A police bomb disposal unit needs a light, wheeled, radio-controlled bomb disposal robot. It goes up to a suspect object so that no officer has to. Two people take it out of an ordinary estate car and set it on the road. From a safe distance, the operator drives it up to the object, looks at it from several sides, and lifts it or drags it away. No cable may trail behind it. The operator must see both the way ahead and the object being gripped, by day and by night.

It works on streets, pavements and rough yards, in rain and mud, but does not wade. It must be lashed down in the car, charged without being taken apart, and repaired in the unit's own workshop. If the radio link fails, or somebody beside the robot presses a stop, all movement must cease while the picture stays on.

It is a middle-priced product: cost matters, but less than repair and reliable work.

| Need | Target or limit |
|---|---|
| Volume | 10 a year |
| Mass, ready to work | 70 kg at most |
| Space in the car | 1,800 long, 700 wide, 850 mm high |
| Kerb | 100 mm |
| Speed on the level | 0.4 m/s or more |
| Load in the grip | 5 kg, 600 mm ahead of the front wheels |
| Working height | road level to 1.2 m |
| Object width | up to 220 mm |
| Supply | 24 V, mean draw 200 W at most |
| Working time | 2 h of mixed work |
| Stop | by button and by loss of radio; picture stays on |
| Weather | rain and splashed mud |

## Design

**1. What the loads ask**

Three cases size the machine: 5 kg at full stretch, a turn on the spot on dry tarmac, and the wheels driving a lowered claw into something solid. The third is the worst for the arm. At ten a year no moulds or dies pay, so parts are cut, folded, welded, turned or milled, and anything with gears in it is bought.

**2. Turn the whole robot to aim the arm**

Each side is driven on its own, and steering swings the arm. A steered front axle could not turn on the spot, so the arm would need a turntable as well.

Turning takes 72 kg × 9.81 × 0.8 × 0.276 / 0.538 = 290 N a side, or 46 Nm at 160 mm tyre radius. Each gearmotor gives 24 Nm at 60 rpm, and 12:24 chains double that to 48 Nm at 30 rpm. A turn therefore runs close to the rating, well inside the peak of 110 Nm.

One motor a side drives both wheels through two 08B chains. Four such motors would add 8.8 kg and save only about 4.5 kg of chains and sprockets. If one chain takes the whole peak, it pulls 55 Nm / 24.5 mm = 2.2 kN.

The axles are 20 mm C45 in two 6204 bearings. With the whole robot on one wheel and a twofold shock, 1,410 N × 43 mm gives 61 Nm and 77 MPa. A rear chain at its peak bends them more: 2.24 kN × 39.4 mm is 88 Nm, or 112 MPa. With 110 Nm of torque that makes 165 MPa, against C45's yield of about 305. At the rating the bending is 49 MPa; trebled by a notch, it stays below the fatigue limit of about 250.

**3. A hull that clears the kerb**

The belly is 87 mm above the road and rises at both ends. When the rear tyres meet a 100 mm kerb, its edge is 148 mm ahead of their axle. There the belly stands at 87 + 100 × 148/552 = 114 mm, so about 13 mm remain once the hull's tilt is allowed for. It grounds at about 120 mm.

The hull is 5052 sheet, 3 mm for the belly, outer walls and tub walls and 2 mm for the chain cases' inner walls. Two chain cases and a nose box surround a 180 mm tub, with open 32 mm slots between. A turned boss crosses each slot and carries a gearbox. Welding may pull that boss out of line, so the shaft's outer bearing aligns itself and its cap floats 2.5 mm each way until it is screwed down.

**4. Put the batteries where they balance the load**

Two 12.8 V 20 Ah lithium iron phosphate batteries slide in at the rear. Lead ones of the same size are cheaper and simpler to charge, but at 5.9 kg each against 2.7 they would bring the robot to nearly 79 kg.

The 7.6 kg drawer gives 7.6 × 9.81 × 0.55 = 41 Nm about the front axle. The rear wheels, the drives with their chains and the bare hull add 9.81 × (7.7×0.55 + 14×0.24 + 12×0.27) = 106 Nm. Against these 147 Nm stand 48 Nm from the payload and 36 Nm from the forearm and claw, so the robot does not tip on the level. Taken out before a lift, the drawer leaves about 65 kg for two people on four steel loops. The price is four screws to undo each time, two of them under the belly.

The batteries cut themselves out above 60 A, or after 10 s above 40 A, which would take the picture too. The drive controller is therefore set to draw no more than 45 A; a turn takes about 26 A. Within 10 s it must fall further, to keep the whole robot under 40 A; that is not set yet. The charger must be one for lithium iron phosphate, 29.2 V, and once a year the workshop charges each battery alone to level the pair.

**5. Two links, pushed by screws**

At full stretch, with the load at the pads' ends, the shoulder carries 9.81 × (5×1.23 + 3.2×0.95 + 4×0.6 + 3×0.25 + 4.5×0.25) = 132 Nm, with link masses estimated. Its 2,500 N actuator works on at least 74 mm and gives 185 Nm. The elbow needs about 54 Nm, and 1,200 N on 74 mm gives 89 Nm. A geared motor at the shoulder, like the drive units, would need another 6:1 stage, and its brake to hold the arm. The actuators' screws lock themselves.

The upper arm is 45 × 45 × 3 tube in 6061. Its weakest plain section is at the 28 mm cable hole. There 108 Nm on 3,700 mm³ gives 29 MPa. The elbow actuator sits 76 mm to one side and adds about 10 MPa of side bending. When the elbow slips under load, the two reach 45 and 18 MPa, against about 105 where welded 6061 yields.

There is no wrist: 1.5 kg at 0.8 m would cost the shoulder 12 Nm more. The price is that the claw points about 19° down, or more, when it touches the road.

**6. Let the elbow slip before it breaks**

The wheels can push with 565 N. On a lowered claw 0.73 m from the elbow, that is up to 410 Nm, or 5.5 kN in a 1,200 N actuator. So the elbow lever is gripped between two friction linings by a disc spring: 2 × 0.38 × 4,240 N × 34.5 mm = 111 Nm. It slips at up to about 1,500 N in the actuator, which its maker must confirm it can hold, and the forearm folds back toward a rubber buffer. It must then be set back by hand. Wet linings must be shown to keep 54 Nm. The drive does not cut out by itself, so the operator must stop before the buffer is reached. That hazard stays open until a slip switch stops the drive; the model has none.

**7. Fingers that stay parallel**

Fingers on single pivots would close as a wedge and push round objects out. Each finger here hangs on two links of 115 mm. One crosshead moves both cranks, so the fingers close alike. At mid-stroke 600 N gives 300 × 50/115 = 130 N a pad before friction. Holding 5 kg on rubber at 0.6 takes 41 N. The fingers toe in by 0.4°, so the tips bite first.

The finger bars end 249 mm ahead of the inner pivots. At 204 mm, the middle of the pads would lie only about 560 mm ahead of the wheels when the claw picks up from the road, 40 mm too little. A longer forearm would do as well, but the jaw actuator, cheeks and stay would have to change with it. With the shoulder raised by 35° and the elbow folded by 80°, the pads still pass about 110 mm above the road.

**8. Eyes above the arm**

The camera and two lamps tilt on a mast on the upper arm, from 15° up to 90° down. The head can look level or below at any shoulder angle. A worm motor of 12 Nm holds the 3.7 Nm estimated for the head. A second small camera watches the claw. There is no pan, and the raised arm hides a strip of the picture.

**9. Wiring that parts where people work**

- The stop button, the radio's watchdog and a switch on the control board lie in series with the contactor's coil. The radio, cameras and lamps are fed ahead of the contactor; with the lamps behind it, the picture would be dark after a stop at night. The lamps draw 1.7 A through a 3 A fuse of their own on the board, which blows before the 7.5 A one that they share with the radio. After a stop the board leaves them as they were.
- The drive motors have spring brakes.
- Arm cables leave the hull at two sealed plugs, and run inside the upper arm to six sockets. Those that go on to the claw cross the elbow in slack loops.
- The contactor, fuse box and drive controller hang on a roofed panel facing the battery door, and are reached with the drawer out.

**10. How it is made**

- Hull, decks and drawer: laser-cut sheet, folded where needed. The hull and drawer are TIG-welded in jigs, then coated.
- Arm and claw plates: laser-cut 6061. Pivot bores are reamed, in line where a pair is welded.
- Axles, hubs, housings and bosses: turned.
- Loops: bent steel tube.
- Bought: gearmotors, actuators, wheels, chains, bearings, batteries, cameras, lamps and electrical units.

**11. Order of assembly**

1. Press in nuts, weld and coat the hull.
2. Slide in the gearmotors from the rear; fit shafts and caps.
3. Bolt in the axle units, fit chains through the side hatches, and tension them with the jack screws.
4. Fit hubs, rails and wheels, then panel, board and harness.
5. Plug in and close the deck. Bolt on the arm deck with the upper arm and shoulder actuator.
6. Add forearm, claw and elbow actuator, then the camera head.
7. Slide in the batteries and test on a ramp.

For service, the hatches open the chains once the wheels are off, and the drawer stops on a latch after 150 mm.

**12. Check against the brief**

The model does not yet include the changes I still call for, chiefly a lighter hull and a slip switch at the elbow.

- Volume: met; no piece made for this robot needs a mould or die of its own.
- Mass: **missed**, 72 kg against 70. The hull must shed the rest; which sheets can be thinner without weakening the seats of the axles and the arm has to be worked out.
- Car space: met; 1,678 long (1,690 with worn chains fully taken up), about 631 wide, 730 mm high.
- Kerb: clearance met by about 13 mm on new tyres, 7 mm on worn studs; their squash under load, which must stay below that, and grip to be tested.
- Speed: met, 0.5 m/s against 0.4.
- Load and reach: met on nominal sizes, if the front chains are replaced once wear of about 2% has moved their axles 9 mm forward. At full chain take-up the middle of the pads lies about 680 mm ahead of the wheels with the claw level. When it picks up from the road with the axles 9 mm forward, the elbow is 500 mm ahead of the shoulder, the pads' middle 522 mm further and the tyres' front 415 mm ahead of the shoulder: 500 + 522 − 415 = 607 mm. Closing on a thin object draws the pads back by 6 mm, which leaves 601. At full take-up only 598 would be left. A spare 1 mm does not cover the welded arm's tolerances: they must be added up, and the finger bars lengthened to match.
- Working height: met for reach, from the road to about 1.49 m at the middle of the pads. With no wrist, the claw points some 43° up at 1.2 m.
- Object width: met, about 251 mm at the pad ends against 220.
- Supply and working time: to be tested. Mixed work is estimated at 130 W, or 260 of 512 Wh.
- Stop: met by the circuit, by day and by night; the lamps stay on with the picture.
- Weather: to be tested. Gaskets and sponge lips shed rain, and the hull drains.
- View: not shown. What the arm hides, and whether the lamps light the claw when aimed ahead, must be drawn out; if not, the claw needs a lamp.
- Lashing: two deck pockets hold the front; the rear's hold and the deck's strength must be worked out.
- Charging and repair: met; the deck has a socket, and motors, actuators and electrical units unscrew.
- Safe distance: the buyer must name it, for a radio test.
- Price: not costed.

design.py (build123d, millimetres) builds the pieces and their assembly, and ends with product, the parts list, where each made piece names the folder of its shop programs. Part 1 of 4:

FILE: design.py
"""A light, radio-controlled bomb disposal robot with skid steering, a two-link arm, a parallel claw and a tilting camera head."""

from math import acos, asin, atan2, cos, degrees, dist, hypot, radians, sin, sqrt, tan

from build123d import *


SIDES = (1, -1)

# ---- Hull: a nose box and two chain cases in a U round the centre tub
SHEET, THIN, BEND_R = 3, 2, 4  # skin and tub; inner walls and partitions
HULL_HALF, CASE_IN, TUB_HALF = 200, 122, 90
NOSE, BULKHEAD, TUB_END, TAIL = -360, -225, 405, 465
BELLY, NOSE_KNEE, DECK, TUB_TOP = 87, 205, 290, 325
FLOOR, TUB_IN = BELLY + SHEET, TUB_HALF - SHEET
CHIN_ANGLE, TAIL_CUT = 30, 40  # the belly rises at both ends, and clears a kerb of 100
DECK_T, GASKET_T, GASKET_GAP = 3, 3, 2  # standoffs stop the deck when the foam is squeezed by a third
WALL_TOP, TUB_RIM = DECK - DECK_T - GASKET_GAP, TUB_TOP - GASKET_GAP
CASE_FLANGE, CASE_SCREW_IN, CASE_TABS = 22, 14, ((-352, -318), (-214, -176), (-120, 455))
DECK_SCREW_YS = (-335, -195, -95, 40, 175, 310, 440)
DECK_SCREWS = [(s * x, y) for s in SIDES for x in (HULL_HALF - CASE_SCREW_IN, CASE_IN + CASE_SCREW_IN) for y in DECK_SCREW_YS]
BRIDGE = (300, 360)  # the belly ties the tub's rear to the cases
GLACIS_TOP, GLACIS_FOOT = -150, WALL_TOP
GLACIS_ANGLE = degrees(atan2(TUB_RIM - GLACIS_FOOT, GLACIS_TOP - BULKHEAD))
GLACIS_L = hypot(TUB_RIM - GLACIS_FOOT, GLACIS_TOP - BULKHEAD)
TUB_FLANGE, TUB_SCREW_X, TUB_SCREW_YS = 27, 72, (-120, -25, 130, 255, 380)
TUB_SCREWS = [(s * TUB_SCREW_X, y) for s in SIDES for y in TUB_SCREW_YS]
ARM_DECK_T, ARM_DECK_FRONT, LEVER_SLOT, LEVER_SLOT_Y, LIP_T = 5, GLACIS_TOP - 8, (184, 24), -8, 10
ARM_DECK = TUB_TOP + ARM_DECK_T
SHELF_Z, GROMMET_AT, GROMMET_HOLE, LOOM_WINDOW, DRAIN_D = 212, (-252, 249), 28, (130, 40, 250), 6
GUARD_T, GUARD_Z, GUARD_END = 1.5, 231, 270
HATCH, HATCH_OFF, HATCH_LAP, HATCH_SCREWS = (110, 125), 129, (17, 8), (128, 109)
LASH_AT, LASH_BLOCK, LASH_MOUTH, LASH_DEEP, LASH_SCREWS, LASH_BAR_DOWN = (161, -266), (65, 90, 22), (54, 34), 19, (25, 76), 8
LASH_R, LASH_BAR_D, PRESS = 6, 8, 0.03
LASH_HOLE = LASH_BAR_D - PRESS
ANTENNA_AT, SOCKET_AT, ISOLATOR_AT, STOP_AT = (-161, -83), (-161, 244), (175, -146), (-38, 32)
OUTLET_AT, OUTLET_NOTCH, COAX_AT, COAX_HOLE = (55, 82), (70, 36), (95, 238), 8
LINK_AT, LINK_SOCKET, LINK_PLUG_L, LINK_NOSE, LINK_POLES, LINK_SCREWS = (146, -169), (28, 40, 14), 26, (22, 9, 12), 12, 18  # the isolator's plug and socket, on the right chain guard

# ---- Side rails
RAIL_T, RAIL_H, RAIL_Z, RAIL_ENDS, RAIL_SCREW_Z = 4, 30, 263, (-300, 285), 256
RAIL_SCREW_YS = (-268, -92, 10, 125, 243)  # one beside each leg of a loop
LOOP_D, LOOP_WALL, LOOP_R, LOOP_RISE = 12, 1.5, 24, 125
LOOP_X, LOOP_FOOT = HULL_HALF + RAIL_T + LOOP_D / 2, 250
FRONT_LOOP, REAR_LOOP = (-196, 176, 80), (184, 150, 68)  # middle, span, reach
WHIP_Y, WHIP_LEAN, WHIP_OUT, WHIP_BRACKET = 42, 6, 24, (38, 30, 28)

# ---- Running gear; sizes along an axle are measured from the centre plane
DRIVE_Y, DRIVE_Z, HALF_BASE, TYRE_R, TYRE_W, TRACK_HALF = 30, 190, 276, 160, 89, 269
AXLE_YS = (DRIVE_Y - HALF_BASE, DRIVE_Y + HALF_BASE)
STUDS_ROUND, STUD, STUD_H = 32, 14, 5
SHAFT_D, COLLAR_D, SLIP = 20, 25, 0.03
BEARING_D, BEARING_W, BEARING_GAP = 47, 14, 15  # 6204-2RS
SEAT_D, JOURNAL_D, SPACER_BORE = BEARING_D - 0.015, SHAFT_D + 0.01, SHAFT_D + 0.5  # M7 and k6
SPROCKET_X, SPROCKET_L, TOOTH_W = 154, 28, 7.2
CHAIN_PITCH, ROLLER_D, PLATE_H, DRIVE_TEETH, AXLE_TEETH = 12.7, 8.51, 11.8, 12, 24  # ISO 606 08B-1
INNER_BEARING_X = 190
OUTER_BEARING_X = INNER_BEARING_X + BEARING_W + BEARING_GAP
HUB_X = OUTER_BEARING_X + BEARING_W
HOUSING_END, HOUSING_D, HOUSING_SPIGOT, HOUSING_FLANGE, HOUSING_SCREWS, FLANGE_T = 241, 58, 56, 99, (76, 28), 8
TAKE_UP = (-1, 12)  # each axle slides so far away from the drive, which takes up 22 mm or 2.8 % of its chain
JACK_LUG, JACK_OFF, JACK_UP, JACK_L = (24, 12, 12), 59, 6.5, 25
DOUBLER_D, END_FLOAT = 130, 1
SEAL_D, SEAL_W = 30, 7  # DIN 3760 30 x 47 x 7
RIM_X, RIM_T, RIM_BORE, HUB_END, HUB_FLANGE, WHEEL_PCD = 267, 4, 40, 273, 80, 62
AXLE_THREAD, AXLE_END, AXLE_NECK, AXLE_RELIEF = 16, 300, HUB_END - 2, (13, 4)
KEY_W, KEY_DEEP, KEY_RISE, KEY_L, LONG_KEY_L = 6, 3.5, 2.8, 22, 40  # DIN 6885
HUB_KEY_X, GEARBOX_KEY_X, SPROCKET_KEY_X = 256, 47, SPROCKET_X + SPROCKET_L / 2
GEARBOX_W, GEARBOX_BORE, GEARBOX_PCD, WORM_DROP, DRIVE_SHAFT_START = 72, 18, 65, 40, 19
GEARBOX_FACE, PILOT_D, PILOT_L, WORM_WHEEL = 78, 50, 2.5, (62, 18)
BOSS_D, BOSS_BORE, BOSS_END = 79, PILOT_D + 0.2, 127
CAP_NOSE, CAP_PCD, CAP_FLANGE, CAP_FLOAT, CAP_WASHER = 56, 82, 99, 2.5, (17, 6.4, 3)  # the cap floats so far each way
CAP_BEARING_X, CAP_BEARING_W = SPROCKET_X + SPROCKET_L + BEARING_GAP, 18  # 2204-2RS, self-aligning by 1.5 degrees
CAP_SEAT = CAP_BEARING_X + CAP_BEARING_W - HULL_HALF
CAP_DEEP, CAP_HOLE = CAP_SEAT + 2, 6 + 2 * CAP_FLOAT

# ---- Batteries and electrical units
BATTERY, BATTERY_GAP, POLE_AT, POLE_H = (77, 181, 167), 2, (22, 76), 4
BATTERY_PAD, BATTERY_PAD_T, BATTERY_PAD_GAP, PAD_SPAN, END_PAD_Z = (18, 44), 6, 4.3, 128, 249
DRAWER_HALF, DRAWER_NOSE, DRAWER_TAPER, DRAWER_FRONT, DRAWER_FLANGE = 84.5, 82, 40, 203, (52, 25)
DOOR_Y, DOOR_LAP, DOOR_TOP, DOOR_SCREW, DRAWER_SCREW = TUB_END + GASKET_GAP, 3, ARM_DECK + 2, (25, 317.5), (50, 398)
HANDLE_SPAN, HANDLE_Z, STRAP_W, STRAP_T = 88, 200, 25, 1.5
DOOR_VENT, DOOR_VENT_SPAN, DOOR_VENT_ZS = (36, 3), 120, (107, 115, 307, 315)
LEDGE, CLAMP_YS = (125, 12, 25), (187, 400)
CLAMP_T, CLAMP_BAR, CLAMP_WAIST, CLAMP_LIP, CLAMP_PLAY = 2, 20, 120, 22, 1.5
HORN, HORN_FOOT, HORN_TOP, HORN_LEAD = 12, 110, TUB_RIM - SHEET - 1.5, 15
DRAWER_TRAVEL, LATCH_Z, LATCH_PIN, LATCH_REACH, LATCH_THREAD, LATCH_BOSS = 150, 302, 10, 13, 16, (25, 8)
PANEL_Y, PANEL_HALF, PANEL_ROOF, PANEL_FOOT, PANEL_SCREW, PANEL_STANDOFF_L, PANEL_WINDOW = 122, 78, (172, 258), 150, (45, 140), 5, (130, 16, 234)
STANDOFF_L = 10
BOARD, BOARD_T, BOARD_AT, BOARD_HOLES = (150, 100), 1.6, (-40, -293), (140, 90)
PLUGS = {"tilt": (-45, 39), "jaws": (-15, 39), "elbow": (15, 39), "shoulder": (51, 39), "serial": (-57, -39), "lamps": (-42, -39), "brakes": (-26, -39), "stop": (-14, -39), "power": (4, -39),
         "logic": (24, -39), "converter": (40, -39), "radio": (56, -39)}
RADIO_AT, CONVERTER_AT, MODULE_EARS = (80, -324), (80, -264), 62
CONTROLLER_AT, CONTROLLER_HOLES, CONTROLLER_STUDS, CONTROLLER_H = (-40, 177), (50, 76), (5, -15), 26  # on the power panel, across and up
CONTACTOR_AT, CONTACTOR, CONTACTOR_EARS, CONTACTOR_STUDS = (42, 182), (34, 58, 38), 46, (18, 16)
FUSE_AT, FUSE_BOX, FUSE_WAYS, FUSE_STUD, MINUS_BAR = (-40, 115), (46, 30, 14), (18, 7, -4), 8, (-17, 7.4)
INLET_AT, INLET, INLET_L, INLET_EARS, INLET_NOSE, INLET_SHELF, INLET_POLES = (36, 118), (38, 26), 49, 54, (30, 16, 12), (16, 28), 20

# ---- Arm
SHOULDER_Z, ARM_RISE, UPPER_L = 382, 7, 500
TUBE, TUBE_WALL, TUBE_R, TUBE_TAIL = 45, 3, 4, 22
FORK_IN, FORK_T, FORK_R = 27.5, 10, 26
RIB_H, RIB_END = 20, 395
PIN_D, PIN_FLANGE, PIN_FLANGE_T, KEEPER_PCD = 16, 40, 4, 29
SLEEVE_D, SLEEVE_L, BUSH_D, BUSH_L, BUSH_FLANGE = 30, 50.4, 20, 16, 2
LEVER_R, LEVER_T, LEVER_BACK, LEVER_SLIT = 106, 8, 35, 74
ARM_SLIT = (2 * LEVER_SLIT + LEVER_T + 0.2, LEVER_T + 0.2)
EYE_D, LEVER_BUSH_D, MAST_BUSH_D = 10, 12, 16
ANCHOR, LUG_T, LUG_GAP = (352, 296), 6, 13
CLEVIS_FRONT, CLEVIS_H, CLEVIS_BASE = 330, 45, 14
MAST_T, MAST_R, MAST_FEET, TILT_ALONG, TILT_UP, TILT_SCREWS = 5, 36, (220, 278), 270, 161, 42
UP_SIDE, LEFT_SIDE, UNDERSIDE = 0, -90, 180
CABLE_IN, SOCKET_D, SOCKET_SEAT, PLUG_OUTLET = 125, 12, 4, (26, 20)
ARM_SOCKETS = {"camera": (165, 9, UP_SIDE), "lamps": (195, -9, UP_SIDE), "tilt": (175, -8, LEFT_SIDE),
               "elbow": (220, -8, UNDERSIDE), "claw camera": (250, 8, UNDERSIDE), "jaws": (280, 0, UNDERSIDE)}  # along, across, side
ELBOW_LEVER_ANGLE, ACTUATOR_X, POST_ALONG, POST_D, POST_FLOAT = 33, 76, 50, 20, 0.2
CLUTCH_D, CLUTCH_BORE, CLUTCH_PCD, LINING_T, ELBOW_LEVER_T, PRESSURE_T = 80, 56, 45, 2.5, 8, 3
CLUTCH_HUB_T, CLUTCH_NOSE, CLUTCH_PITCH, CLUTCH_NOSE_END, CLUTCH_RELIEF = 10.5, 30, 1.5, 26, (27.5, 2.5)
DISC_SPRING, CLUTCH_NUT = (63, 31, 1.8, 2.4), (45, 7)  # DIN 2093 C 63, 4.15 high when free, and DIN 981 KM 6
STOP_R, STOP_D, BUFFER_D, STOP_FOLD = 95, 12, 18, 85  # the forearm meets its buffer when it is folded so far
STOP_HOLE = STOP_D - PRESS
ROD_END_W, ROD_END_HEAD, ROD_END_THREAD = 14, 29, (20, 48)  # ISO 12240-4, series K, size 10, male
ROD_END_L, THIN_NUT_T = 33, 5  # from an eye to the actuator's face
STAY_D, STAY_WALL, STAY_SLOPE, STAY_L, STAY_END_D, STAY_END_L = 30, 2, 23, 331, 35, 55
BLOCK_L, BLOCK_H, BLOCK_BORE_L = 44, 45, 14
STAY_LIFT, STAY_SCREW_BACK, STAY_SOCKET = 3, 14, STAY_D + 0.2
STAY_VENT_D, STAY_VENT_AT = 3, 15
FOREARM_Z, FOREARM_ENDS, FOREARM_BOLTS = 312.5, (-547, -772), (-570, -598)
LID_Y, LID, LID_T, LID_SCREWS, LID_HOLE = -605, (34, 50), 1.5, (24, 40), 16
GROMMET_T, JAW_LEAD_UP = 6, 13
JAW_EYE_W, SPACER_T, WASHER_T = 12, 15, 1.6
CLAW_CAMERA_AT, CHEEK_WINDOW = (-522, 406), (-557, 430, 28)

# ---- Claw; y is measured from the line of the base pivots
CLAW_Y, PLATE_T, LINK_T, LINK_R = -822, 5, 10, 10
PIVOT_X, PIVOT_GAP, PIVOT_D, LINK_L, LINK_OPEN = 85, 28, 8, 115, 31
CLAW_TIP, CLAW_TAIL, CLAW_BOLT_X, CLAW_BOLT_YS = 76, 107, 14.5, (68, 96)
DOWEL_D, FINGER_TOE = 5, 0.4  # the fingers toe in by more than the pivots' play, so that their tips bite first
FINGER_L, FINGER_IN, FINGER_TIP_W, BAR_START, BAR_T = 249, 9, 16, 24, 12
PAD_T, PAD_START, PAD_L, ROD_L = 8, 73, 206, 42
CRANK_PIN_X, CRANK_ROLLER, CLAW_SLEEVE_D, GUIDE_L, JAW_NOSE_D = 35, 12, 12, 52, 20
GUIDE_SIDE, GUIDE_R, GUIDE_BORE, ROD_RELIEF = TUBE - 2 * TUBE_WALL - 0.4, 2, JAW_NOSE_D + 0.2, (4.6, 2)
LINK_OUT = (LINK_L * sin(radians(LINK_OPEN)), -LINK_L * cos(radians(LINK_OPEN)))
CLAW_SWING = LINK_OPEN + degrees(asin((PIVOT_X - FINGER_IN - PAD_T) / LINK_L))
CRANK_ARM = PIVOT_X - CRANK_PIN_X
JAW_STROKE = 2 * CRANK_ARM * tan(radians(CLAW_SWING / 2))
CROSSHEAD_Y, CROSSHEAD_GAP = CLAW_Y - JAW_STROKE / 2, 11
CROSSHEAD_NOSE, CROSSHEAD_HOLE, ROLLER_L, TRACK_T, TRACK_SCREW_X, TRACK_SCREW_YS = 26, PIVOT_D - PRESS, 10, 10, 15, (-40, 28)
TOMMY_D, TOMMY_AT = 4, 12

# ---- Camera head; measured from the tilt axis
CRADLE_T, CRADLE_Z, CRADLE_ENDS, CAMERA_Z = 2, 39, (-50, 252), 95
CAN_D, CAN_WALL, CAN_ENDS, CAP_LIP, CAP_PLUG, CAP_BORE, CAP_SCREW_IN = 100, 2.5, (-14, 246), 4, 22, 66, 8
CAN_SCREW_YS = (CAN_ENDS[0] + CAP_SCREW_IN, CAN_ENDS[1] - CAP_SCREW_IN)
O_RING_AT, O_RING_CORD, WINDOW_D, WINDOW_T, CAP_FLOOR = 17, 2.5, 64, 3, 8
HOOD_SPACER, HOOD_T, HOOD_WRAP, HOOD_ENDS, HOOD_SLANT, HOOD_REAR = 6, 1.5, 210, (-42, 302), 50, 300
HOOD_R = CAN_D / 2 + CRADLE_T + HOOD_SPACER + 0.2 + HOOD_T
CAN_MOUTH, CAN_LEAD_IN, PRY_NOTCH = 96.6, (11.5, 14), (12, 3)  # the O-rings pass the screw holes untouched, and are squeezed only beyond them
LENS_D, COLLAR_T, COLLAR_AT = 48, 8, 10
LAMP_X, LAMP_Y, LAMP_Z, LAMP_D, LAMP_LENS_D = 93, 15, 57, 66, 46
TILT_SHAFT_D, TILT_FLAT, TILT_CAP_T, TILT_CAP_SCREWS = 12, 4.5, 8, [(0, 12), (0, -12)]
TILT_BLOCK, TILT_BLOCK_DOWN, TILT_BLOCK_SCREWS = (42, 40), TILT_FLAT - 0.5, (28, 24)
TILT_CASE, TILT_CASE_W, TILT_SCREW_SEAT, TILT_MOTOR_D, TILT_MOTOR_END = (27, 50), 38, 30, 36, 118
CRADLE_BAR, CRADLE_BAR_T, BAR_SCREW_Y, CLIP_YS, CLIP_X, CLIP_BORE = (40, -20, 150), 10, 105, (65, 138), 13, 10
TILT_BLOCK_TOP = CRADLE_Z - CRADLE_BAR_T
SLED_W, SLED_L, SLED_DROP, SLED_SCREW, CAMERA_SCREWS, HEAD_GLAND_UP = 36, 135, 25, (11, 10), (60, 120), 16

# ---- Threads and standard parts
PITCH = {3: 0.5, 4: 0.7, 5: 0.8, 6: 1, 8: 1.25, 10: 1.5, 12: 1.75, 16: 2}
CLEAR = {3: 3.4, 4: 4.5, 5: 5.5, 6: 6.6, 8: 9}
CLINCH = {4: (5.4, 7.9, 2), 5: (6.4, 8.7, 2), 6: (8.7, 11, 4)}  # hole, body, height
STANDOFF_D = {3: 4.2, 4: 7.1, 6: 8.7}
UP, DOWN, RIGHT, LEFT, BACK, AHEAD = (0, 0, 1), (0, 0, -1), (1, 0, 0), (-1, 0, 0), (0, 1, 0), (0, -1, 0)
ON_FLOOR = (Align.CENTER, Align.CENTER, Align.MIN)


def polar(r, angle, about=(0, 0)):
    return about[0] + r * cos(radians(angle)), about[1] + r * sin(radians(angle))


def ring_of(pcd, about=(0, 0), first=45, count=4):
    return [polar(pcd / 2, first + 360 * k / count, about) for k in range(count)]


def corners_of(size, about=(0, 0)):
    return [(about[0] + a * size[0] / 2, about[1] + b * size[1] / 2) for a in SIDES for b in SIDES]


def pair_of(span, about):
    return [(about[0] + s * span / 2, about[1]) for s in SIDES]


def at(point, z_dir=UP, x_dir=None):
    return Plane(point, x_dir=x_dir or (UP if abs(z_dir[2]) < 0.01 else RIGHT), z_dir=z_dir).location


def outward(side, x, y, z):
    """A place on the right (1) or left (-1) whose z axis points away from the centre plane."""
    return at((side * x, y, z), (side, 0, 0))


def upright(x, y=0, z=0):
    """The place of a plate that stands fore and aft; its sketch reads y, z."""
    return at((x, y, z), RIGHT, BACK)


# ---- Places that follow from the sizes
ARM = Pos(0, 0, SHOULDER_Z) * Rot(-ARM_RISE, 0, 0)


def on_arm(along, up=0, x=0):
    return tuple((ARM * Pos(x, -along, up)).position)


_, ELBOW_Y, ELBOW_Z = on_arm(UPPER_L)
HEAD = Pos(on_arm(TILT_ALONG, TILT_UP))
LEVER_EYE = polar(LEVER_R, LEVER_BACK - 90, (0, SHOULDER_Z))
ELBOW_EYE = polar(LEVER_R, -90 - ELBOW_LEVER_ANGLE, (ELBOW_Y, ELBOW_Z))
ARM_EYE = on_arm(POST_ALONG)[1:]
ELBOW_STOP = polar(STOP_R, -ARM_RISE - degrees(asin((TUBE + BUFFER_D) / 2 / STOP_R)) - STOP_FOLD, (ELBOW_Y, ELBOW_Z))
CLUTCH_SCREWS, GEARBOX_SCREWS = ring_of(CLUTCH_PCD, first=30, count=6), ring_of(GEARBOX_PCD, first=0)
ELBOW_LEVER_X = FORK_IN + FORK_T + LINING_T
PRESSURE_X = ELBOW_LEVER_X + ELBOW_LEVER_T + LINING_T
CLAW_TOP = FOREARM_Z + TUBE / 2 + PLATE_T
STAY_NOSE = (CLAW_Y - CLAW_TIP, CLAW_TOP + STAY_LIFT)
STAY = at((0, *STAY_NOSE), (0, *polar(1, STAY_SLOPE)), RIGHT)  # z runs up the stay
BLOCK_START = STAY_END_L + STAY_L - BLOCK_BORE_L
STAY_SCREW_Y = STAY_NOSE[0] + STAY_SCREW_BACK
GLACIS = Pos(0, BULKHEAD, GLACIS_FOOT) * Rot(GLACIS_ANGLE, 0, 0)
DRIVE_R, AXLE_R = (CHAIN_PITCH / 2 / sin(radians(180 / n)) for n in (DRIVE_TEETH, AXLE_TEETH))
CHAIN_C = hypot(HALF_BASE, DRIVE_Z - TYRE_R)
CHAIN_FAN = degrees(asin((AXLE_R - DRIVE_R) / CHAIN_C))
HATCH_YS, HATCH_Z = (DRIVE_Y - HATCH_OFF, DRIVE_Y + HATCH_OFF), TYRE_R
SLIDE, SLIDE_YS = TAKE_UP[1] - TAKE_UP[0], [DRIVE_Y - s * (HALF_BASE + sum(TAKE_UP) / 2) for s in SIDES]
GUARD_X = (CASE_IN + THIN + HULL_HALF - SHEET - 1) / 2
TRAY_Z = FLOOR + SHEET
CLAMP_Z = TRAY_Z + BATTERY[2] + BATTERY_PAD_GAP
BATTERY_XS, BATTERY_Y = [s * (BATTERY[0] + BATTERY_GAP) / 2 for s in SIDES], (DRAWER_FRONT + SHEET + DOOR_Y - LEDGE[1]) / 2
LATCH_AT = (DRAWER_FRONT + DRAWER_TRAVEL + LATCH_PIN / 2, LATCH_Z)
ON_ARM_SOCKET = {name: ARM * Rot(0, side, 0) * Pos(across, -along, TUBE / 2) for name, (along, across, side) in ARM_SOCKETS.items()}


# ---- Sketches and features that many pieces share
def outline(corners):
    """A face through corners (x, y), or (x, y, r) where the corner is rounded."""
    points, stops = [Vector(*c[:2]) for c in corners], []
    for k, corner in enumerate(corners):
        here, r = points[k], corner[2] if len(corner) > 2 else 0
        back, on = (points[k - 1] - here).normalized(), (points[(k + 1) % len(points)] - here).normalized()
        half = acos(max(-1, min(1, back.dot(on)))) / 2
        stops.append((here + back * (r / tan(half)), here + (back + on).normalized() * (r / sin(half) - r), here + on * (r / tan(half))) if r else (here,))
    arcs = [Edge.make_three_point_arc(*s) for s in stops if len(s) == 3]
    lines = [Edge.make_line(a[-1], b[0]) for a, b in zip(stops, stops[1:] + stops[:1]) if (a[-1] - b[0]).length > 1e-6]
    face = Face(Wire(arcs + lines))
    return face if face.normal_at().Z > 0 else -face


def lobes(circles):
    """A face drawn taut round circles (x, y, r), listed anticlockwise."""
    normals = [degrees(atan2(b[1] - a[1], b[0] - a[0]) - acos((a[2] - b[2]) / dist(a[:2], b[:2]))) for a, b in zip(circles, circles[1:] + circles[:1])]
    edges = []
    for k, (a, b) in enumerate(zip(circles, circles[1:] + circles[:1])):
        turn = (normals[k] - normals[k - 1]) % 360
        edges.append(Edge.make_three_point_arc(*(polar(a[2], normals[k - 1] + turn * f, a) for f in (0, 0.5, 1))))
        edges.append(Edge.make_line(polar(a[2], normals[k], a), polar(b[2], normals[k], b)))
    return Face(Wire(edges))


def skins(path, t, r):
    """Both faces of sheet folded along path, as rounded corners; the metal lies to the left of the path."""
    ways = [(Vector(*b) - Vector(*a)).normalized() for a, b in zip(path, path[1:])]
    near, far = [], []
    for point, a, b in zip(path, ways[:1] + ways, ways + ways[-1:]):
        turn, across = a.cross(b).Z, Vector(-a.Y - b.Y, a.X + b.X) * (t / (1 + a.dot(b)))
        radii = (0, 0) if abs(turn) < 1e-9 else (r + t, r) if turn > 0 else (r, r + t)
        near.append((*point, radii[0]))
        far.append((point[0] + across.X, point[1] + across.Y, radii[1]))
    return near, far


def folded(path, t=SHEET, r=BEND_R):
    near, far = skins(path, t, r)
    return outline(near + far[::-1])


def turned(profile):
    """Revolves a profile of (diameter, z) about z."""
    revolve(Plane.XZ * outline([(p[0] / 2, *p[1:]) for p in profile]), Axis.Z)


def bore(points, d, plane=Plane.XY, depth=None):
    """Holes through all, or to a flat floor at depth under the plane."""
    drill = Solid.make_cylinder(d / 2, depth or 2000)
    add([drill.moved(plane.location * Pos(*p, -(depth or 1000))) for p in points], clean=False, mode=Mode.SUBTRACT)


def tap_drill(d, depth):
    """Diameter and depth of the drill for a blind thread."""
    return round(d - PITCH[d] + 0.01, 1), depth + 3 * PITCH[d]


def tapped(points, d, depth, plane):
    """Blind threads under the plane, with the drill's run-on and point."""
    core, deep = tap_drill(d, depth)
    section = outline([(0, 0), (d / 2, 0), (d / 2, -depth), (core / 2, -depth), (core / 2, -deep), (0, -deep - 0.3 * core)])
    hole = Solid.revolve(Plane.XZ * section, 360, Axis.Z)
    add([hole.moved(plane.location * Pos(*p)) for p in points], clean=False, mode=Mode.SUBTRACT)


def keyway_in_shaft(d, middle, length):
    with BuildSketch(Plane((d / 2 - KEY_DEEP, 0, middle), x_dir=UP, z_dir=RIGHT)) as slot:
        SlotOverall(length, KEY_W)
    extrude(slot.sketch, d, mode=Mode.SUBTRACT)


def keyway_in_hub(d):
    Box(d / 2 + KEY_RISE, KEY_W, 2000, align=(Align.MIN, Align.CENTER, Align.CENTER), mode=Mode.SUBTRACT)


def sleeve(outside, inside, length, edge=0):
    """A plain ring on z = 0, with chamfers where edge is given."""
    with BuildPart() as part:
        Cylinder(outside / 2, length, align=ON_FLOOR)
        bore([(0, 0)], inside)
        if edge:
            chamfer(part.edges().filter_by(GeomType.CIRCLE), edge)
    return part.part


# ---- Hull
BELLY_PATH = [(NOSE, WALL_TOP), (NOSE, NOSE_KNEE), (NOSE + (NOSE_KNEE - BELLY) * tan(radians(CHIN_ANGLE)), BELLY),
              (TAIL - TAIL_CUT, BELLY), (TAIL, BELLY + TAIL_CUT / tan(radians(CHIN_ANGLE))), (TAIL, WALL_TOP)]
PANEL_STANDOFFS = corners_of(CONTROLLER_HOLES, CONTROLLER_AT) + pair_of(CONTACTOR_EARS, CONTACTOR_AT) + pair_of(MODULE_EARS, FUSE_AT) + pair_of(INLET_EARS, INLET_AT)
SHELF_STANDOFFS = pair_of(MODULE_EARS, RADIO_AT) + pair_of(MODULE_EARS, CONVERTER_AT)
DRAWER_SCREWS, PANEL_SCREWS, OUTLETS = (pair_of(2 * x, (0, y)) for x, y in (DRAWER_SCREW, PANEL_SCREW, OUTLET_AT))
REAR_DRAIN = (0, DRAWER_SCREW[1])
DRAINS = [(0, BULKHEAD - 30), (0, BULKHEAD + 20), (0, -60), (0, PANEL_Y - 20), (0, PANEL_FOOT + 25), REAR_DRAIN, *pair_of(HULL_HALF + CASE_IN, (0, DRIVE_Y))]
HATCH_NUTS = [p for y in HATCH_YS for p in corners_of(HATCH_SCREWS, (y, HATCH_Z))]
DOOR_SCREWS, HANDLE_SCREWS = pair_of(2 * DOOR_SCREW[0], (0, DOOR_SCREW[1])), pair_of(HANDLE_SPAN, (0, HANDLE_Z))
WALL_NUTS = ring_of(CAP_PCD, (DRIVE_Y, DRIVE_Z)) + [(y, RAIL_SCREW_Z) for y in RAIL_SCREW_YS]


def make_belly():
    """Nose, floor and both tails, folded from one blank."""
    with BuildPart() as part:
        extrude(Plane.YZ * folded(BELLY_PATH), HULL_HALF, both=True)
        with BuildSketch():
            with Locations(*[(s * (CASE_IN + TUB_HALF) / 2, (BULKHEAD + BRIDGE[0]) / 2) for s in SIDES]):
                RectangleRounded(CASE_IN - TUB_HALF, BRIDGE[0] - BULKHEAD, 3)
            half = [(CASE_IN, TAIL + 10), (CASE_IN, BRIDGE[1], 3), (TUB_HALF, BRIDGE[1], 3), (TUB_HALF, TUB_END)]
            add(outline(half + [(-p[0], *p[1:]) for p in half[::-1]]))
        extrude(amount=DECK, mode=Mode.SUBTRACT)
        bore(DRAWER_SCREWS + PANEL_SCREWS, CLEAR[5])
        bore(DRAINS, DRAIN_D, Plane.XY.offset(FLOOR), SHEET)
    return part.part


def flanged_wall(shape, top, flange, tabs, t=SHEET):
    """An upright wall from x = 0 to t, whose top edge is folded toward +x along each tab."""
    # The bend reliefs are welded shut with the hull; they are drawn open
    extrude(Plane.YZ * shape, t)
    root = top - BEND_R - t - 2
    for start, end in tabs:
        relief = outline([(start - SHEET, top + 1), (start - SHEET, root, 1), (end + SHEET, root, 1), (end + SHEET, top + 1)])
        extrude(Plane.YZ * relief, t, mode=Mode.SUBTRACT)
        extrude(Plane.XZ.offset(-end) * folded([(flange, top), (0, top), (0, root)], t), end - start)


def case_wall(t):
    flanged_wall(outline(skins(BELLY_PATH, SHEET, BEND_R)[1]), WALL_TOP, CASE_FLANGE, CASE_TABS, t)
    bore([(CASE_SCREW_IN, y) for y in DECK_SCREW_YS], STANDOFF_D[4])


def mirrored(piece):
    with BuildPart() as part:
        add(piece)
        mirror(about=Plane.YZ, mode=Mode.REPLACE)
    return part.part


def make_left_outer_wall():
    with BuildPart() as part:
        case_wall(SHEET)
        bore([p for y in SLIDE_YS for p in corners_of(HOUSING_SCREWS[::-1], (y, TYRE_R))], CLEAR[6], Plane.YZ)
        bore(WALL_NUTS, CLINCH[6][0], Plane.YZ)
        bore(HATCH_NUTS, CLINCH[5][0], Plane.YZ)
        with BuildSketch(Plane.YZ):
            with Locations(*[(y, HATCH_Z) for y in HATCH_YS]):
                RectangleRounded(*HATCH, 10)  # a hand, a chain and an axle's sprocket go in here
            with Locations(*[(y, TYRE_R) for y in SLIDE_YS]):
                SlotCenterToCenter(SLIDE, HOUSING_SPIGOT + 0.3)  # guides an axle's housing
            with Locations((DRIVE_Y, DRIVE_Z)):
                Circle(CAP_NOSE / 2 + CAP_FLOAT + 0.5)
                with Locations(*GEARBOX_SCREWS):
                    Circle(6.5)  # the gearbox's screws go in here
        extrude(amount=SHEET, mode=Mode.SUBTRACT)
    return part.part


def make_right_outer_wall():
    with BuildPart() as part:
        add(mirrored(make_left_outer_wall()))
        bore([COAX_AT], COAX_HOLE, Plane.YZ)
    return part.part


def make_axle_doubler():
    """Welded inside the outer wall, it spreads a wheel's bending moment"""
    with BuildPart() as part:
        with BuildSketch():
            Circle(DOUBLER_D / 2)
            SlotCenterToCenter(SLIDE, HOUSING_SPIGOT + 1, rotation=90, mode=Mode.SUBTRACT)
        extrude(amount=SHEET)
        bore(corners_of(HOUSING_SCREWS), CLINCH[6][0])
    return part.part


def make_jack_lug():
    """Welded by its ends to the outer wall. Its screw pushes an axle's housing out until the chain is taut, and then backs it against the chain's pull"""
    with BuildPart() as part:
        Box(*JACK_LUG, align=ON_FLOOR)
        bore([(0, JACK_UP)], 6, Plane.XZ)
    return part.part


def make_chain_hatch():
    """Shuts a window of the chain case"""
    with BuildPart() as part:
        with BuildSketch():
            RectangleRounded(*(size + 2 * lap for size, lap in zip(HATCH, HATCH_LAP)), 6)
        extrude(amount=SHEET)
        bore(corners_of(HATCH_SCREWS), CLEAR[5])
    return part.part


def make_chain_guard():
    """A floor over the chains, on which every lead in the case lies; the large hole is for the front sprocket's set screw, the small ones for the isolator's socket"""
    half = GUARD_X - CASE_IN - THIN
    with BuildPart() as part:
        extrude(outline([(s * half, y, 3) for s, y in ((-1, NOSE + SHEET + 1), (1, NOSE + SHEET + 1), (1, GUARD_END), (-1, GUARD_END))]), GUARD_T / 2, both=True)
        bore([(SPROCKET_KEY_X - GUARD_X, AXLE_YS[0])], 12)
        bore(pair_of(LINK_SCREWS, (LINK_AT[0] - GUARD_X, LINK_AT[1])), CLINCH[4][0])
    return part.part


def boss_hole():
    bore([(DRIVE_Y, DRIVE_Z)], BOSS_D + 0.3, Plane.YZ)


def make_right_inner_wall():
    with BuildPart() as part:
        case_wall(THIN)
        boss_hole()
        bore([GROMMET_AT], GROMMET_HOLE, Plane.YZ)
    return part.part


def make_left_inner_wall():
    return mirrored(make_right_inner_wall())


def make_left_tub_wall():
    with BuildPart() as part:
        shape = outline([(BULKHEAD, FLOOR), (TUB_END, FLOOR), (TUB_END, TUB_RIM), (GLACIS_TOP, TUB_RIM), (BULKHEAD, GLACIS_FOOT)])
        flanged_wall(shape, TUB_RIM, TUB_FLANGE, [(GLACIS_TOP + 12, TUB_END - 10)])
        with BuildSketch():
            with Locations((TUB_HALF - OUTLET_NOTCH[0], OUTLET_AT[1])):
                RectangleRounded(OUTLET_NOTCH[1], OUTLET_NOTCH[1], 4, align=(Align.MIN, Align.CENTER))
        extrude(amount=TUB_TOP, mode=Mode.SUBTRACT)
        bore([(TUB_HALF - TUB_SCREW_X, y) for y in TUB_SCREW_YS], STANDOFF_D[6])
        boss_hole()
    return part.part


def make_right_tub_wall():
    with BuildPart() as part:
        add(mirrored(make_left_tub_wall()))
        bore([LATCH_AT], LATCH_THREAD + 0.5, Plane.YZ)
    return part.part


def make_bulkhead():
    with BuildPart() as part:
        with BuildSketch():
            Rectangle(2 * CASE_IN, WALL_TOP - FLOOR, align=(Align.CENTER, Align.MIN))
            with Locations((0, LOOM_WINDOW[2] - FLOOR)):
                RectangleRounded(*LOOM_WINDOW[:2], 12, mode=Mode.SUBTRACT)
        extrude(amount=THIN)
    return part.part


def make_shelf():
    """Carries the board and the radio in the nose box"""
    with BuildPart() as part:
        front, rear = NOSE + SHEET, BULKHEAD - THIN
        extrude(outline([(-CASE_IN, front, 6), (CASE_IN, front, 6), (CASE_IN, rear, 6), (-CASE_IN, rear, 6)]), THIN)
        bore(corners_of(BOARD_HOLES, BOARD_AT), STANDOFF_D[3])
        bore(SHELF_STANDOFFS, STANDOFF_D[4])
    return part.part


def make_glacis():
    with BuildPart() as part:
        Box(2 * TUB_IN, GLACIS_L, THIN, align=(Align.CENTER, Align.MIN, Align.MAX))
        bore([STOP_AT], 22.3)  # IEC 60947-5-1 panel hole
    return part.part


def deck_shape():
    half = [(HULL_HALF, NOSE, 2), (HULL_HALF, TAIL, 3), (CASE_IN, TAIL, 3), (CASE_IN, BULKHEAD, 2)]
    return outline(half + [(-x, y, r) for x, y, r in half[::-1]])


LASH_POINTS = pair_of(2 * LASH_AT[0], (0, LASH_AT[1]))


def make_deck():
    with BuildPart() as part:
        with BuildSketch():
            add(deck_shape())
            with Locations(*LASH_POINTS):
                RectangleRounded(*LASH_MOUTH, LASH_R, mode=Mode.SUBTRACT)
        extrude(amount=DECK_T)
        bore(DECK_SCREWS, 5)
        bore([p for middle in LASH_POINTS for p in corners_of(LASH_SCREWS, middle)], CLEAR[6])
        bore([ANTENNA_AT], 12.3)
        bore([SOCKET_AT], 16.3)
        bore([ISOLATOR_AT], 22.3)
    return part.part


def make_deck_gasket():
    """Closed-cell foam on the walls' edges and flanges, at its free thickness. The hull sheds rain and drains, and is not sealed for wading"""
    web = 6
    bays = [(a[1] + 2, b[0] - 2) for a, b in zip(CASE_TABS, CASE_TABS[1:])]
    with BuildPart() as part:
        with BuildSketch():
            add(deck_shape())
            for s in SIDES:
                middle = s * (CASE_IN + HULL_HALF) / 2
                for (front, rear), rim in [(bay, web) for bay in bays] + [((bays[0][0] + 10, TAIL - 12), CASE_FLANGE)]:
                    with Locations((middle, (front + rear) / 2)):
                        RectangleRounded(HULL_HALF - CASE_IN - 2 * rim, rear - front, 2, mode=Mode.SUBTRACT)
            with Locations((0, (NOSE + BULKHEAD) / 2)):
                RectangleRounded(2 * CASE_IN - web, BULKHEAD - NOSE - 2 * web, 4, mode=Mode.SUBTRACT)
        extrude(amount=GASKET_T)
        bore(DECK_SCREWS, 7.5)
    return part.part


def make_lashing_pocket():
    """Hangs under the deck; a strap's hook takes its bar."""
    with BuildPart() as part:
        Box(*LASH_BLOCK, align=(Align.CENTER, Align.CENTER, Align.MAX))
        with BuildSketch():
            RectangleRounded(*LASH_MOUTH, LASH_R)
        extrude(amount=-LASH_DEEP, mode=Mode.SUBTRACT)
        tapped(corners_of(LASH_SCREWS), 6, 12, Plane.XY)
        bore([(0, -LASH_BAR_DOWN)], LASH_HOLE, Plane.YZ)
    return part.part


def make_rail_strip():
    with BuildPart() as part:
        with BuildSketch():
            with Locations((sum(RAIL_ENDS) / 2, 0)):
                RectangleRounded(RAIL_ENDS[1] - RAIL_ENDS[0], RAIL_H, 8)
        extrude(amount=RAIL_T)
        bore([(y, RAIL_SCREW_Z - RAIL_Z) for y in RAIL_SCREW_YS], 7)
    return part.part


def carrying_loop(span, reach):
    with BuildPart() as part:
        with BuildLine() as path:
            leg = [(0, 0), (0, LOOP_RISE), (reach, LOOP_RISE)]
            FilletPolyline(*[(x, -span / 2, z) for x, z in leg], *[(x, span / 2, z) for x, z in leg[::-1]], radius=LOOP_R)
        with BuildSketch(Plane((0, -span / 2, 0))):
            Circle(LOOP_D / 2)
            Circle(LOOP_D / 2 - LOOP_WALL, mode=Mode.SUBTRACT)
        sweep(path=path.line)
    return part.part


def make_front_loop():
    return carrying_loop(*FRONT_LOOP[1:])


def make_rear_loop():
    return carrying_loop(*REAR_LOOP[1:])


WHIP_SEAT = Rot(0, WHIP_LEAN, 0) * Pos(WHIP_OUT, 0, 0)


def make_whip_bracket():
    reach, width, drop = WHIP_BRACKET
    with BuildPart() as part:
        extrude(Plane.XZ * folded([polar(reach, -WHIP_LEAN), (0, 0), (0, -drop)]), width / 2, both=True)
        bore([(0, 0)], 12.3, Plane(WHIP_SEAT), 2 * SHEET)
    return part.part


# ---- Running gear
def make_axle_housing():
    """Holds two 6204 bearings and the lip seal, and slides on the slots of its flange to tension the chain"""
    a, b, seats = INNER_BEARING_X - HULL_HALF, HOUSING_END - HULL_HALF, (INNER_BEARING_X + BEARING_W - HULL_HALF, OUTER_BEARING_X - HULL_HALF)
    with BuildPart() as part:
        turned([(BEARING_D + 1, a), (HOUSING_SPIGOT - 1, a), (HOUSING_SPIGOT, a + 0.5), (HOUSING_SPIGOT, 0), (HOUSING_FLANGE, 0), (HOUSING_FLANGE, FLANGE_T),
                (HOUSING_D, FLANGE_T), (HOUSING_D, b - 1), (HOUSING_D - 2, b), (BEARING_D + 1, b), (SEAT_D, b - 0.5), (SEAT_D, seats[1]), (41, seats[1]),
                (41, seats[0]), (SEAT_D, seats[0]), (SEAT_D, a + 0.5)])
        with BuildSketch():
            with Locations(*corners_of(HOUSING_SCREWS)):
                SlotCenterToCenter(SLIDE, CLEAR[6], rotation=90)
        extrude(amount=FLANGE_T, mode=Mode.SUBTRACT)
    return part.part


def make_axle():
    """Sprocket seat, collar, two bearing seats, hub seat and M16 end"""
    collar, neck, slip, (core, relief) = SPROCKET_X + SPROCKET_L, AXLE_NECK, SHAFT_D - SLIP, AXLE_RELIEF
    with BuildPart() as part:
        turned([(0, SPROCKET_X), (slip - 2, SPROCKET_X), (slip, SPROCKET_X + 1), (slip, collar), (COLLAR_D - 0.5, collar), (COLLAR_D - 0.5, INNER_BEARING_X), (JOURNAL_D, INNER_BEARING_X),
                (JOURNAL_D, HUB_X - 1), (slip, HUB_X), (slip, neck - 1), (slip - 2, neck), (core, neck), (core, neck + relief), (AXLE_THREAD, neck + relief), (AXLE_THREAD, AXLE_END - 1.5),
                (AXLE_THREAD - 3, AXLE_END), (0, AXLE_END)])
        keyway_in_shaft(SHAFT_D, SPROCKET_KEY_X, KEY_L)
        keyway_in_shaft(SHAFT_D, HUB_KEY_X, KEY_L)
    return part.part


def make_bearing_spacer():
    return sleeve(27, SPACER_BORE, BEARING_GAP)


def make_hub():
    """Its neck runs in the lip seal, its spigot centres the rim"""
    flange, spigot = RIM_X - FLANGE_T, RIM_BORE - 0.2
    with BuildPart() as part:
        turned([(SHAFT_D + 1, HUB_X), (SEAL_D - 2, HUB_X), (SEAL_D, HUB_X + 2), (SEAL_D, HOUSING_END + 3), (36, HOUSING_END + 6), (36, flange), (HUB_FLANGE - 1, flange), (HUB_FLANGE - 1, RIM_X),
                (spigot, RIM_X), (spigot, HUB_END - 1), (spigot - 2, HUB_END), (SHAFT_D + 1, HUB_END), (SHAFT_D, HUB_END - 0.5), (SHAFT_D, HUB_X + 0.5)])
        keyway_in_hub(SHAFT_D)
        bore(ring_of(WHEEL_PCD), 8)
    return part.part


def make_drive_shaft():
    """Located by the bearing in the drive cap, it floats in the gearbox's hollow shaft"""
    nose, slip, end = GEARBOX_BORE - SLIP, SHAFT_D - SLIP, CAP_BEARING_X + CAP_BEARING_W
    with BuildPart() as part:
        turned([(0, DRIVE_SHAFT_START), (nose - 2, DRIVE_SHAFT_START), (nose, DRIVE_SHAFT_START + 1), (nose, GEARBOX_FACE + END_FLOAT), (COLLAR_D, GEARBOX_FACE + END_FLOAT), (COLLAR_D, SPROCKET_X),
                (JOURNAL_D, SPROCKET_X), (JOURNAL_D, end - 1), (slip - 2, end), (0, end)])
        keyway_in_shaft(GEARBOX_BORE, GEARBOX_KEY_X, LONG_KEY_L)
        keyway_in_shaft(SHAFT_D, SPROCKET_KEY_X, KEY_L)
    return part.part


def make_drive_boss():
    """Welded through both walls, it bridges the slot between tub and chain case; its bore takes the gearbox's pilot, and its face stands 9 clear of the nearest seam.
    The two are welded on one mandrel through their bores, which the jig holds in line with the outer walls."""
    with BuildPart() as part:
        add(sleeve(BOSS_D, BOSS_BORE, BOSS_END - GEARBOX_FACE, 0.5))
        bore(GEARBOX_SCREWS, CLEAR[6])
    return part.part


def make_drive_cap():
    """Closes the chain case and holds the drive shaft's self-aligning bearing. It goes where the gearbox aims the shaft, up to 1.1 degrees off, before its screws are tightened"""
    seat, a = CAP_SEAT, -SHEET
    with BuildPart() as part:
        turned([(0, CAP_DEEP), (41, CAP_DEEP), (41, seat), (SEAT_D, seat), (SEAT_D, a + 0.5), (BEARING_D + 1, a), (CAP_NOSE - 1, a), (CAP_NOSE, a + 0.5), (CAP_NOSE, 0), (CAP_FLANGE, 0),
                (CAP_FLANGE, FLANGE_T - 0.5), (CAP_FLANGE - 1, FLANGE_T), (CAP_NOSE, FLANGE_T), (CAP_NOSE, seat + 4), (CAP_NOSE - 2, seat + 5), (0, seat + 5)])
        bore(ring_of(CAP_PCD), CAP_HOLE)
    return part.part


def toothed_rim(teeth, pitch_r):
    with BuildSketch() as rim:
        Circle(pitch_r + 3)
        with PolarLocations(pitch_r, teeth):
            add(lobes([(0, 0, ROLLER_D / 2 + 0.05), (6, 0, 6.6)]), mode=Mode.SUBTRACT)
    return rim.sketch


def sprocket_bore():
    bore([(0, 0)], SHAFT_D)
    keyway_in_hub(SHAFT_D)
    bore([(0, 0)], 6, Plane((30, 0, 0), z_dir=RIGHT), 30)


def make_axle_sprocket():
    with BuildPart() as part:
        extrude(Pos(0, 0, SPROCKET_L / 2 - TOOTH_W) * toothed_rim(AXLE_TEETH, AXLE_R), TOOTH_W)
        Cylinder(21, SPROCKET_L)
        sprocket_bore()
    return part.part


def make_drive_sprocket():
    with BuildPart() as part:
        for z in (-SPROCKET_L / 2, SPROCKET_L / 2 - TOOTH_W):
            extrude(Pos(0, 0, z) * toothed_rim(DRIVE_TEETH, DRIVE_R), TOOTH_W)
        Cylinder(18, SPROCKET_L)
        sprocket_bore()
    return part.part


def make_chain():
    band = [lobes([(0, 0, DRIVE_R + s * PLATE_H / 2), (CHAIN_C, 0, AXLE_R + s * PLATE_H / 2)]) for s in SIDES]
    rollers = [polar(CHAIN_PITCH * k, s * CHAIN_FAN, polar(DRIVE_R, s * (90 + CHAIN_FAN))) for s in SIDES for k in range(2, 20)]
    with BuildPart() as part:
        for s in SIDES:
            extrude(Pos(0, 0, s * 3.85) * (band[0] - band[1]), s * 3.2)
        with Locations(*rollers):
            Cylinder(ROLLER_D / 2, 8)
    return part.part


def make_tyre():
    crown, half = TYRE_R - STUD_H, TYRE_W / 2
    rows = [(0, crown, 0), (14, crown, 0), (28.5, crown - 2.2, 21), (39, crown - 10, 50)]  # across, radius, lean
    stud = Solid.make_cone(STUD / 2 + 0.5, STUD / 2 - 1, STUD_H + 2, Plane.XY.offset(-2))
    with BuildPart() as part:
        side = [(152, 33), (174, 33), (2 * crown - 80, half, 36), (2 * crown, half, 26)]
        turned(side + [(p[0], -p[1], *p[2:]) for p in side[::-1]])
        add([stud.moved(Rot(0, 0, (k + row % 2 / 2) * 360 / STUDS_ROUND) * Pos(r, 0, s * across) * Rot(0, 90 - s * lean, 90))
             for row, (across, r, lean) in enumerate(rows) for s in SIDES[:1 + bool(across)] for k in range(STUDS_ROUND)], clean=False)
    return part.part


def make_rim():
    with BuildPart() as part:
        side = [(RIM_BORE, RIM_T / 2), (146, RIM_T / 2, 6), (146, 36, 4), (172, 36), (172, 33), (152, 33)]
        turned(side + [(p[0], -p[1], *p[2:]) for p in side[::-1]])
        bore(ring_of(WHEEL_PCD), CLEAR[8])
        with Locations(Pos(75, 0, 16) * Rot(0, -60, 0)):
            Cylinder(3.5, 24, align=ON_FLOOR)  # valve
    return part.part


GEARBOX_TAPS = [(p, s) for p in GEARBOX_SCREWS for s in SIDES]


def make_gearmotor():
    """Worm box on the x axis, motor, brake and encoder ahead of it"""
    with BuildPart() as part:
        extrude(Plane.YZ * outline([(-45, 45, 22), (-45, -76, 4), (45, -76, 12), (45, 45, 22)]), GEARBOX_W / 2, both=True)
        for d, start, length in ((70, 45, 132), (64, 177, 32), (44, 209, 16)):
            with Locations(at((0, -start, -WORM_DROP), AHEAD)):
                Cylinder(d / 2, length, align=ON_FLOOR)
        Cylinder((PILOT_D - SLIP) / 2, GEARBOX_W + 2 * PILOT_L, rotation=(0, 90, 0))
        bore([(0, 0)], 32.2, Plane.YZ)
        Cylinder(WORM_WHEEL[0] / 2 + 0.2, WORM_WHEEL[1] + 0.2, rotation=(0, 90, 0), mode=Mode.SUBTRACT)
        for p, s in GEARBOX_TAPS:
            bore([(0, 0)], 6, Plane((s * GEARBOX_W / 2, *p), z_dir=(s, 0, 0)), 15)
    return part.part

def make_gearmotor_output():
    with BuildPart() as part:
        add(sleeve(32, GEARBOX_BORE, GEARBOX_W))
        add(Pos(0, 0, (GEARBOX_W - WORM_WHEEL[1]) / 2) * sleeve(WORM_WHEEL[0], GEARBOX_BORE, WORM_WHEEL[1]))
        keyway_in_hub(GEARBOX_BORE)
    return part.part


# ---- Power panel and battery drawer
def make_power_panel():
    """Holds all that carries the main current off the floor and under a roof. Every terminal, fuse and unit screw faces the battery door, so that the panel is wired,
    and a unit changed, in place with the drawer out; the leads go forward through the window."""
    (eaves, top), back, (wide, high, middle) = PANEL_ROOF, PANEL_Y + SHEET, PANEL_WINDOW
    with BuildPart() as part:
        extrude(Plane.YZ * folded([(PANEL_FOOT, TRAY_Z), (back, TRAY_Z), (back, top - SHEET), (eaves, top - SHEET)]), PANEL_HALF, both=True)
        with BuildSketch(Plane.XZ):
            with Locations((0, middle)):
                RectangleRounded(wide, high, 0.3 * high)
        extrude(amount=-back, mode=Mode.SUBTRACT)
        bore(PANEL_STANDOFFS, STANDOFF_D[4], Plane.XZ)
        bore(PANEL_SCREWS, CLINCH[5][0], Plane.XY.offset(TRAY_Z), SHEET)
    return part.part


CLAMP_SCREWS = [(x, y) for y in CLAMP_YS for x in (*BATTERY_XS, 0)]  # those in the middle hold the strap


def make_battery_drawer():
    """Tray, front wall and top flange in one; its nose is narrower, to find the tub."""
    (half, reach), shoulder = DRAWER_FLANGE, CLAMP_Z - SHEET - BEND_R - 2
    plan = [(DRAWER_NOSE, 0), (DRAWER_NOSE, DRAWER_FRONT + 10), (DRAWER_HALF, DRAWER_FRONT + DRAWER_TAPER), (DRAWER_HALF, DOOR_Y)]
    front = [(DRAWER_HALF, FLOOR), (DRAWER_HALF, shoulder), (half, shoulder, 2), (half, CLAMP_Z)]
    with BuildPart() as part:
        extrude(Plane.YZ * folded([(DRAWER_FRONT - reach, CLAMP_Z - SHEET), (DRAWER_FRONT, CLAMP_Z - SHEET), (DRAWER_FRONT, FLOOR), (DOOR_Y, FLOOR)]), DRAWER_HALF, both=True)
        for plane, side in ((Plane.XY, plan), (Plane.XZ, front)):
            extrude(plane * outline(side + [(-p[0], *p[1:]) for p in side[::-1]]), DOOR_Y, both=True, mode=Mode.INTERSECT)
        bore(DRAWER_SCREWS, CLINCH[5][0])
        bore([REAR_DRAIN], DRAIN_D)
        bore(CLAMP_SCREWS[:3], CLINCH[4][0])
        bore(pair_of(INLET_EARS, INLET_AT), CLINCH[4][0], Plane.XZ)
    return part.part


def make_drawer_horn():
    """Runs under the tub's flange, so that the drawn-out drawer can't tip; the right one meets the latch."""
    with BuildPart() as part:
        extrude(Plane.YZ * outline([(-HORN, HORN_FOOT), (0, HORN_FOOT), (0, HORN_TOP), (-HORN, HORN_TOP - HORN * tan(radians(HORN_LEAD)))]), HORN / 2, both=True)
    return part.part


def make_latch_boss():
    return sleeve(LATCH_BOSS[0], LATCH_THREAD, LATCH_BOSS[1])


def make_drawer_latch():
    """Its bevel faces the door, set so by its flats and held by a lock nut. The horn pushes the pin aside on the way in, and meets its square side on the way out until the knob is pulled."""
    neck, collar = LATCH_BOSS[1] + SHEET, THIN_NUT_T + 2
    tip, land = -neck - LATCH_REACH, 1 - LATCH_PIN / 2
    with BuildPart() as part:
        turned([(0, tip), (LATCH_PIN, tip), (LATCH_PIN, -neck), (LATCH_THREAD, -neck), (LATCH_THREAD, collar), (10, collar), (10, collar + 6), (20, collar + 9), (20, collar + 15, 3), (0, collar + 15)])
        extrude(Pos(0, 0, collar) * hexagon(13), 4)
        extrude(Plane.YZ * outline([(land, tip), (LATCH_PIN / 2, tip), (LATCH_PIN / 2, -neck)]), LATCH_PIN, both=True, mode=Mode.SUBTRACT)
    return part.part


def door_shape():
    half = TUB_HALF + DOOR_LAP
    return outline([(-half, BELLY - DOOR_LAP, 4), (half, BELLY - DOOR_LAP, 4), (half, DOOR_TOP, 4), (-half, DOOR_TOP, 4)])


def make_battery_door():
    """Welded to the drawer; its top is screwed to the anchor clevis, which stops it when the gasket is squeezed by a third."""
    with BuildPart() as part:
        extrude(door_shape(), SHEET)
        bore(DOOR_SCREWS, CLEAR[6])
        bore(HANDLE_SCREWS, CLEAR[5])
        with BuildSketch():
            with Locations(*[p for z in DOOR_VENT_ZS for p in pair_of(DOOR_VENT_SPAN, (0, z))]):
                SlotOverall(*DOOR_VENT)  # air comes in below and leaves at the top, with the batteries' heat and, if one fails, its gas
        extrude(amount=SHEET, mode=Mode.SUBTRACT)
    return part.part


def make_door_gasket():
    with BuildPart() as part:
        extrude(door_shape() - outline([(1 - TUB_IN, FLOOR, 1), (TUB_IN - 1, FLOOR, 1), (TUB_IN - 1, TUB_TOP, 1), (1 - TUB_IN, TUB_TOP, 1)]), GASKET_T)
    return part.part


def make_door_ledge():
    with BuildPart() as part:
        Box(*LEDGE, align=(Align.CENTER, Align.MAX, Align.MAX))
        tapped([(x, y - DOOR_Y) for x, y in CLAMP_SCREWS[3:]], 4, 10, Plane.XY)
    return part.part


def make_battery_clamp():
    """Two bars and a waist with lips. It keeps clear of the poles, whichever way round a battery stands."""
    half, (front, rear) = BATTERY[0] + BATTERY_GAP / 2 + CLAMP_PLAY + CLAMP_T, (CLAMP_YS[0] - 8 - BATTERY_Y, DOOR_Y - 1 - BATTERY_Y)
    with BuildPart() as part:
        extrude(Plane.XZ * folded([(half, -CLAMP_LIP), (half, CLAMP_T), (-half, CLAMP_T), (-half, -CLAMP_LIP)], CLAMP_T, CLAMP_T), CLAMP_WAIST / 2, both=True)
        with BuildSketch():
            with Locations(*[(x, (front + rear) / 2) for x in BATTERY_XS]):
                RectangleRounded(CLAMP_BAR, rear - front, 3)
        extrude(amount=CLAMP_T)
        bore([(x, y - BATTERY_Y) for x, y in CLAMP_SCREWS if x], CLEAR[4])
    return part.part


def make_carrying_strap():
    """It lies flat on the clamp; its ends slide in their caps when it is lifted."""
    front, rear = CLAMP_YS
    with BuildPart() as part:
        path = [(front, 0), (front + 16, 0), (BATTERY_Y - CLAMP_WAIST / 2 - 4, CLAMP_T), (BATTERY_Y + CLAMP_WAIST / 2 + 4, CLAMP_T), (rear - 16, 0), (rear, 0)]
        extrude(Plane.YZ * folded(path, STRAP_T, 40), STRAP_W / 2, both=True)
        with Locations(*[(0, y) for y in CLAMP_YS]):
            Box(STRAP_W + 4, 12, 2, align=ON_FLOOR)
        bore([(0, y) for y in CLAMP_YS], CLEAR[4])
    return part.part


def make_battery_pad():
    """Closed-cell foam at its free thickness; it is squeezed by a quarter or more."""
    with BuildPart() as part:
        with BuildSketch():
            RectangleRounded(*BATTERY_PAD, 2)
        extrude(amount=BATTERY_PAD_T / 2, both=True)
    return part.part


def make_drawer_handle():
    with BuildPart() as part:
        with BuildLine(Plane.XZ) as path:
            FilletPolyline(*[(s * HANDLE_SPAN / 2, z) for s, z in ((-1, 0), (-1, 35), (1, 35), (1, 0))], radius=14)
        with BuildSketch(Plane((-HANDLE_SPAN / 2, 0, 0))):
            Circle(5)
        sweep(path=path.line)
        bore(pair_of(HANDLE_SPAN, (0, 0)), 5, Plane.XY.offset(12), 12)
    return part.part


POLES = [(POLE_AT[0], s * POLE_AT[1]) for s in SIDES]
POLE_TOP = BATTERY[2] + POLE_H


def make_battery():
    with BuildPart() as part:
        Box(*BATTERY, align=ON_FLOOR)
        fillet(part.edges().filter_by(Axis.Z) + part.edges().group_by(Axis.Z)[-1], 3)
        with Locations(*[(*p, BATTERY[2]) for p in POLES]):
            Cylinder(6, POLE_H, align=ON_FLOOR)
        bore(POLES, 5, Plane.XY.offset(POLE_TOP), 10)
    return part.part


def pole_cap(d, high):
    """A cable lug and its screw under an insulating cover."""
    with BuildPart() as part:
        turned([(0, -8), (5, -8), (5, 0), (d, 0), (d, high, 3), (0, high)])
    return part.part


# ---- Shoulder and upper arm
def arm_deck_shape():
    return outline([(-TUB_HALF, ARM_DECK_FRONT, 3), (TUB_HALF, ARM_DECK_FRONT, 3), (TUB_HALF, TUB_END, 3), (-TUB_HALF, TUB_END, 3)])
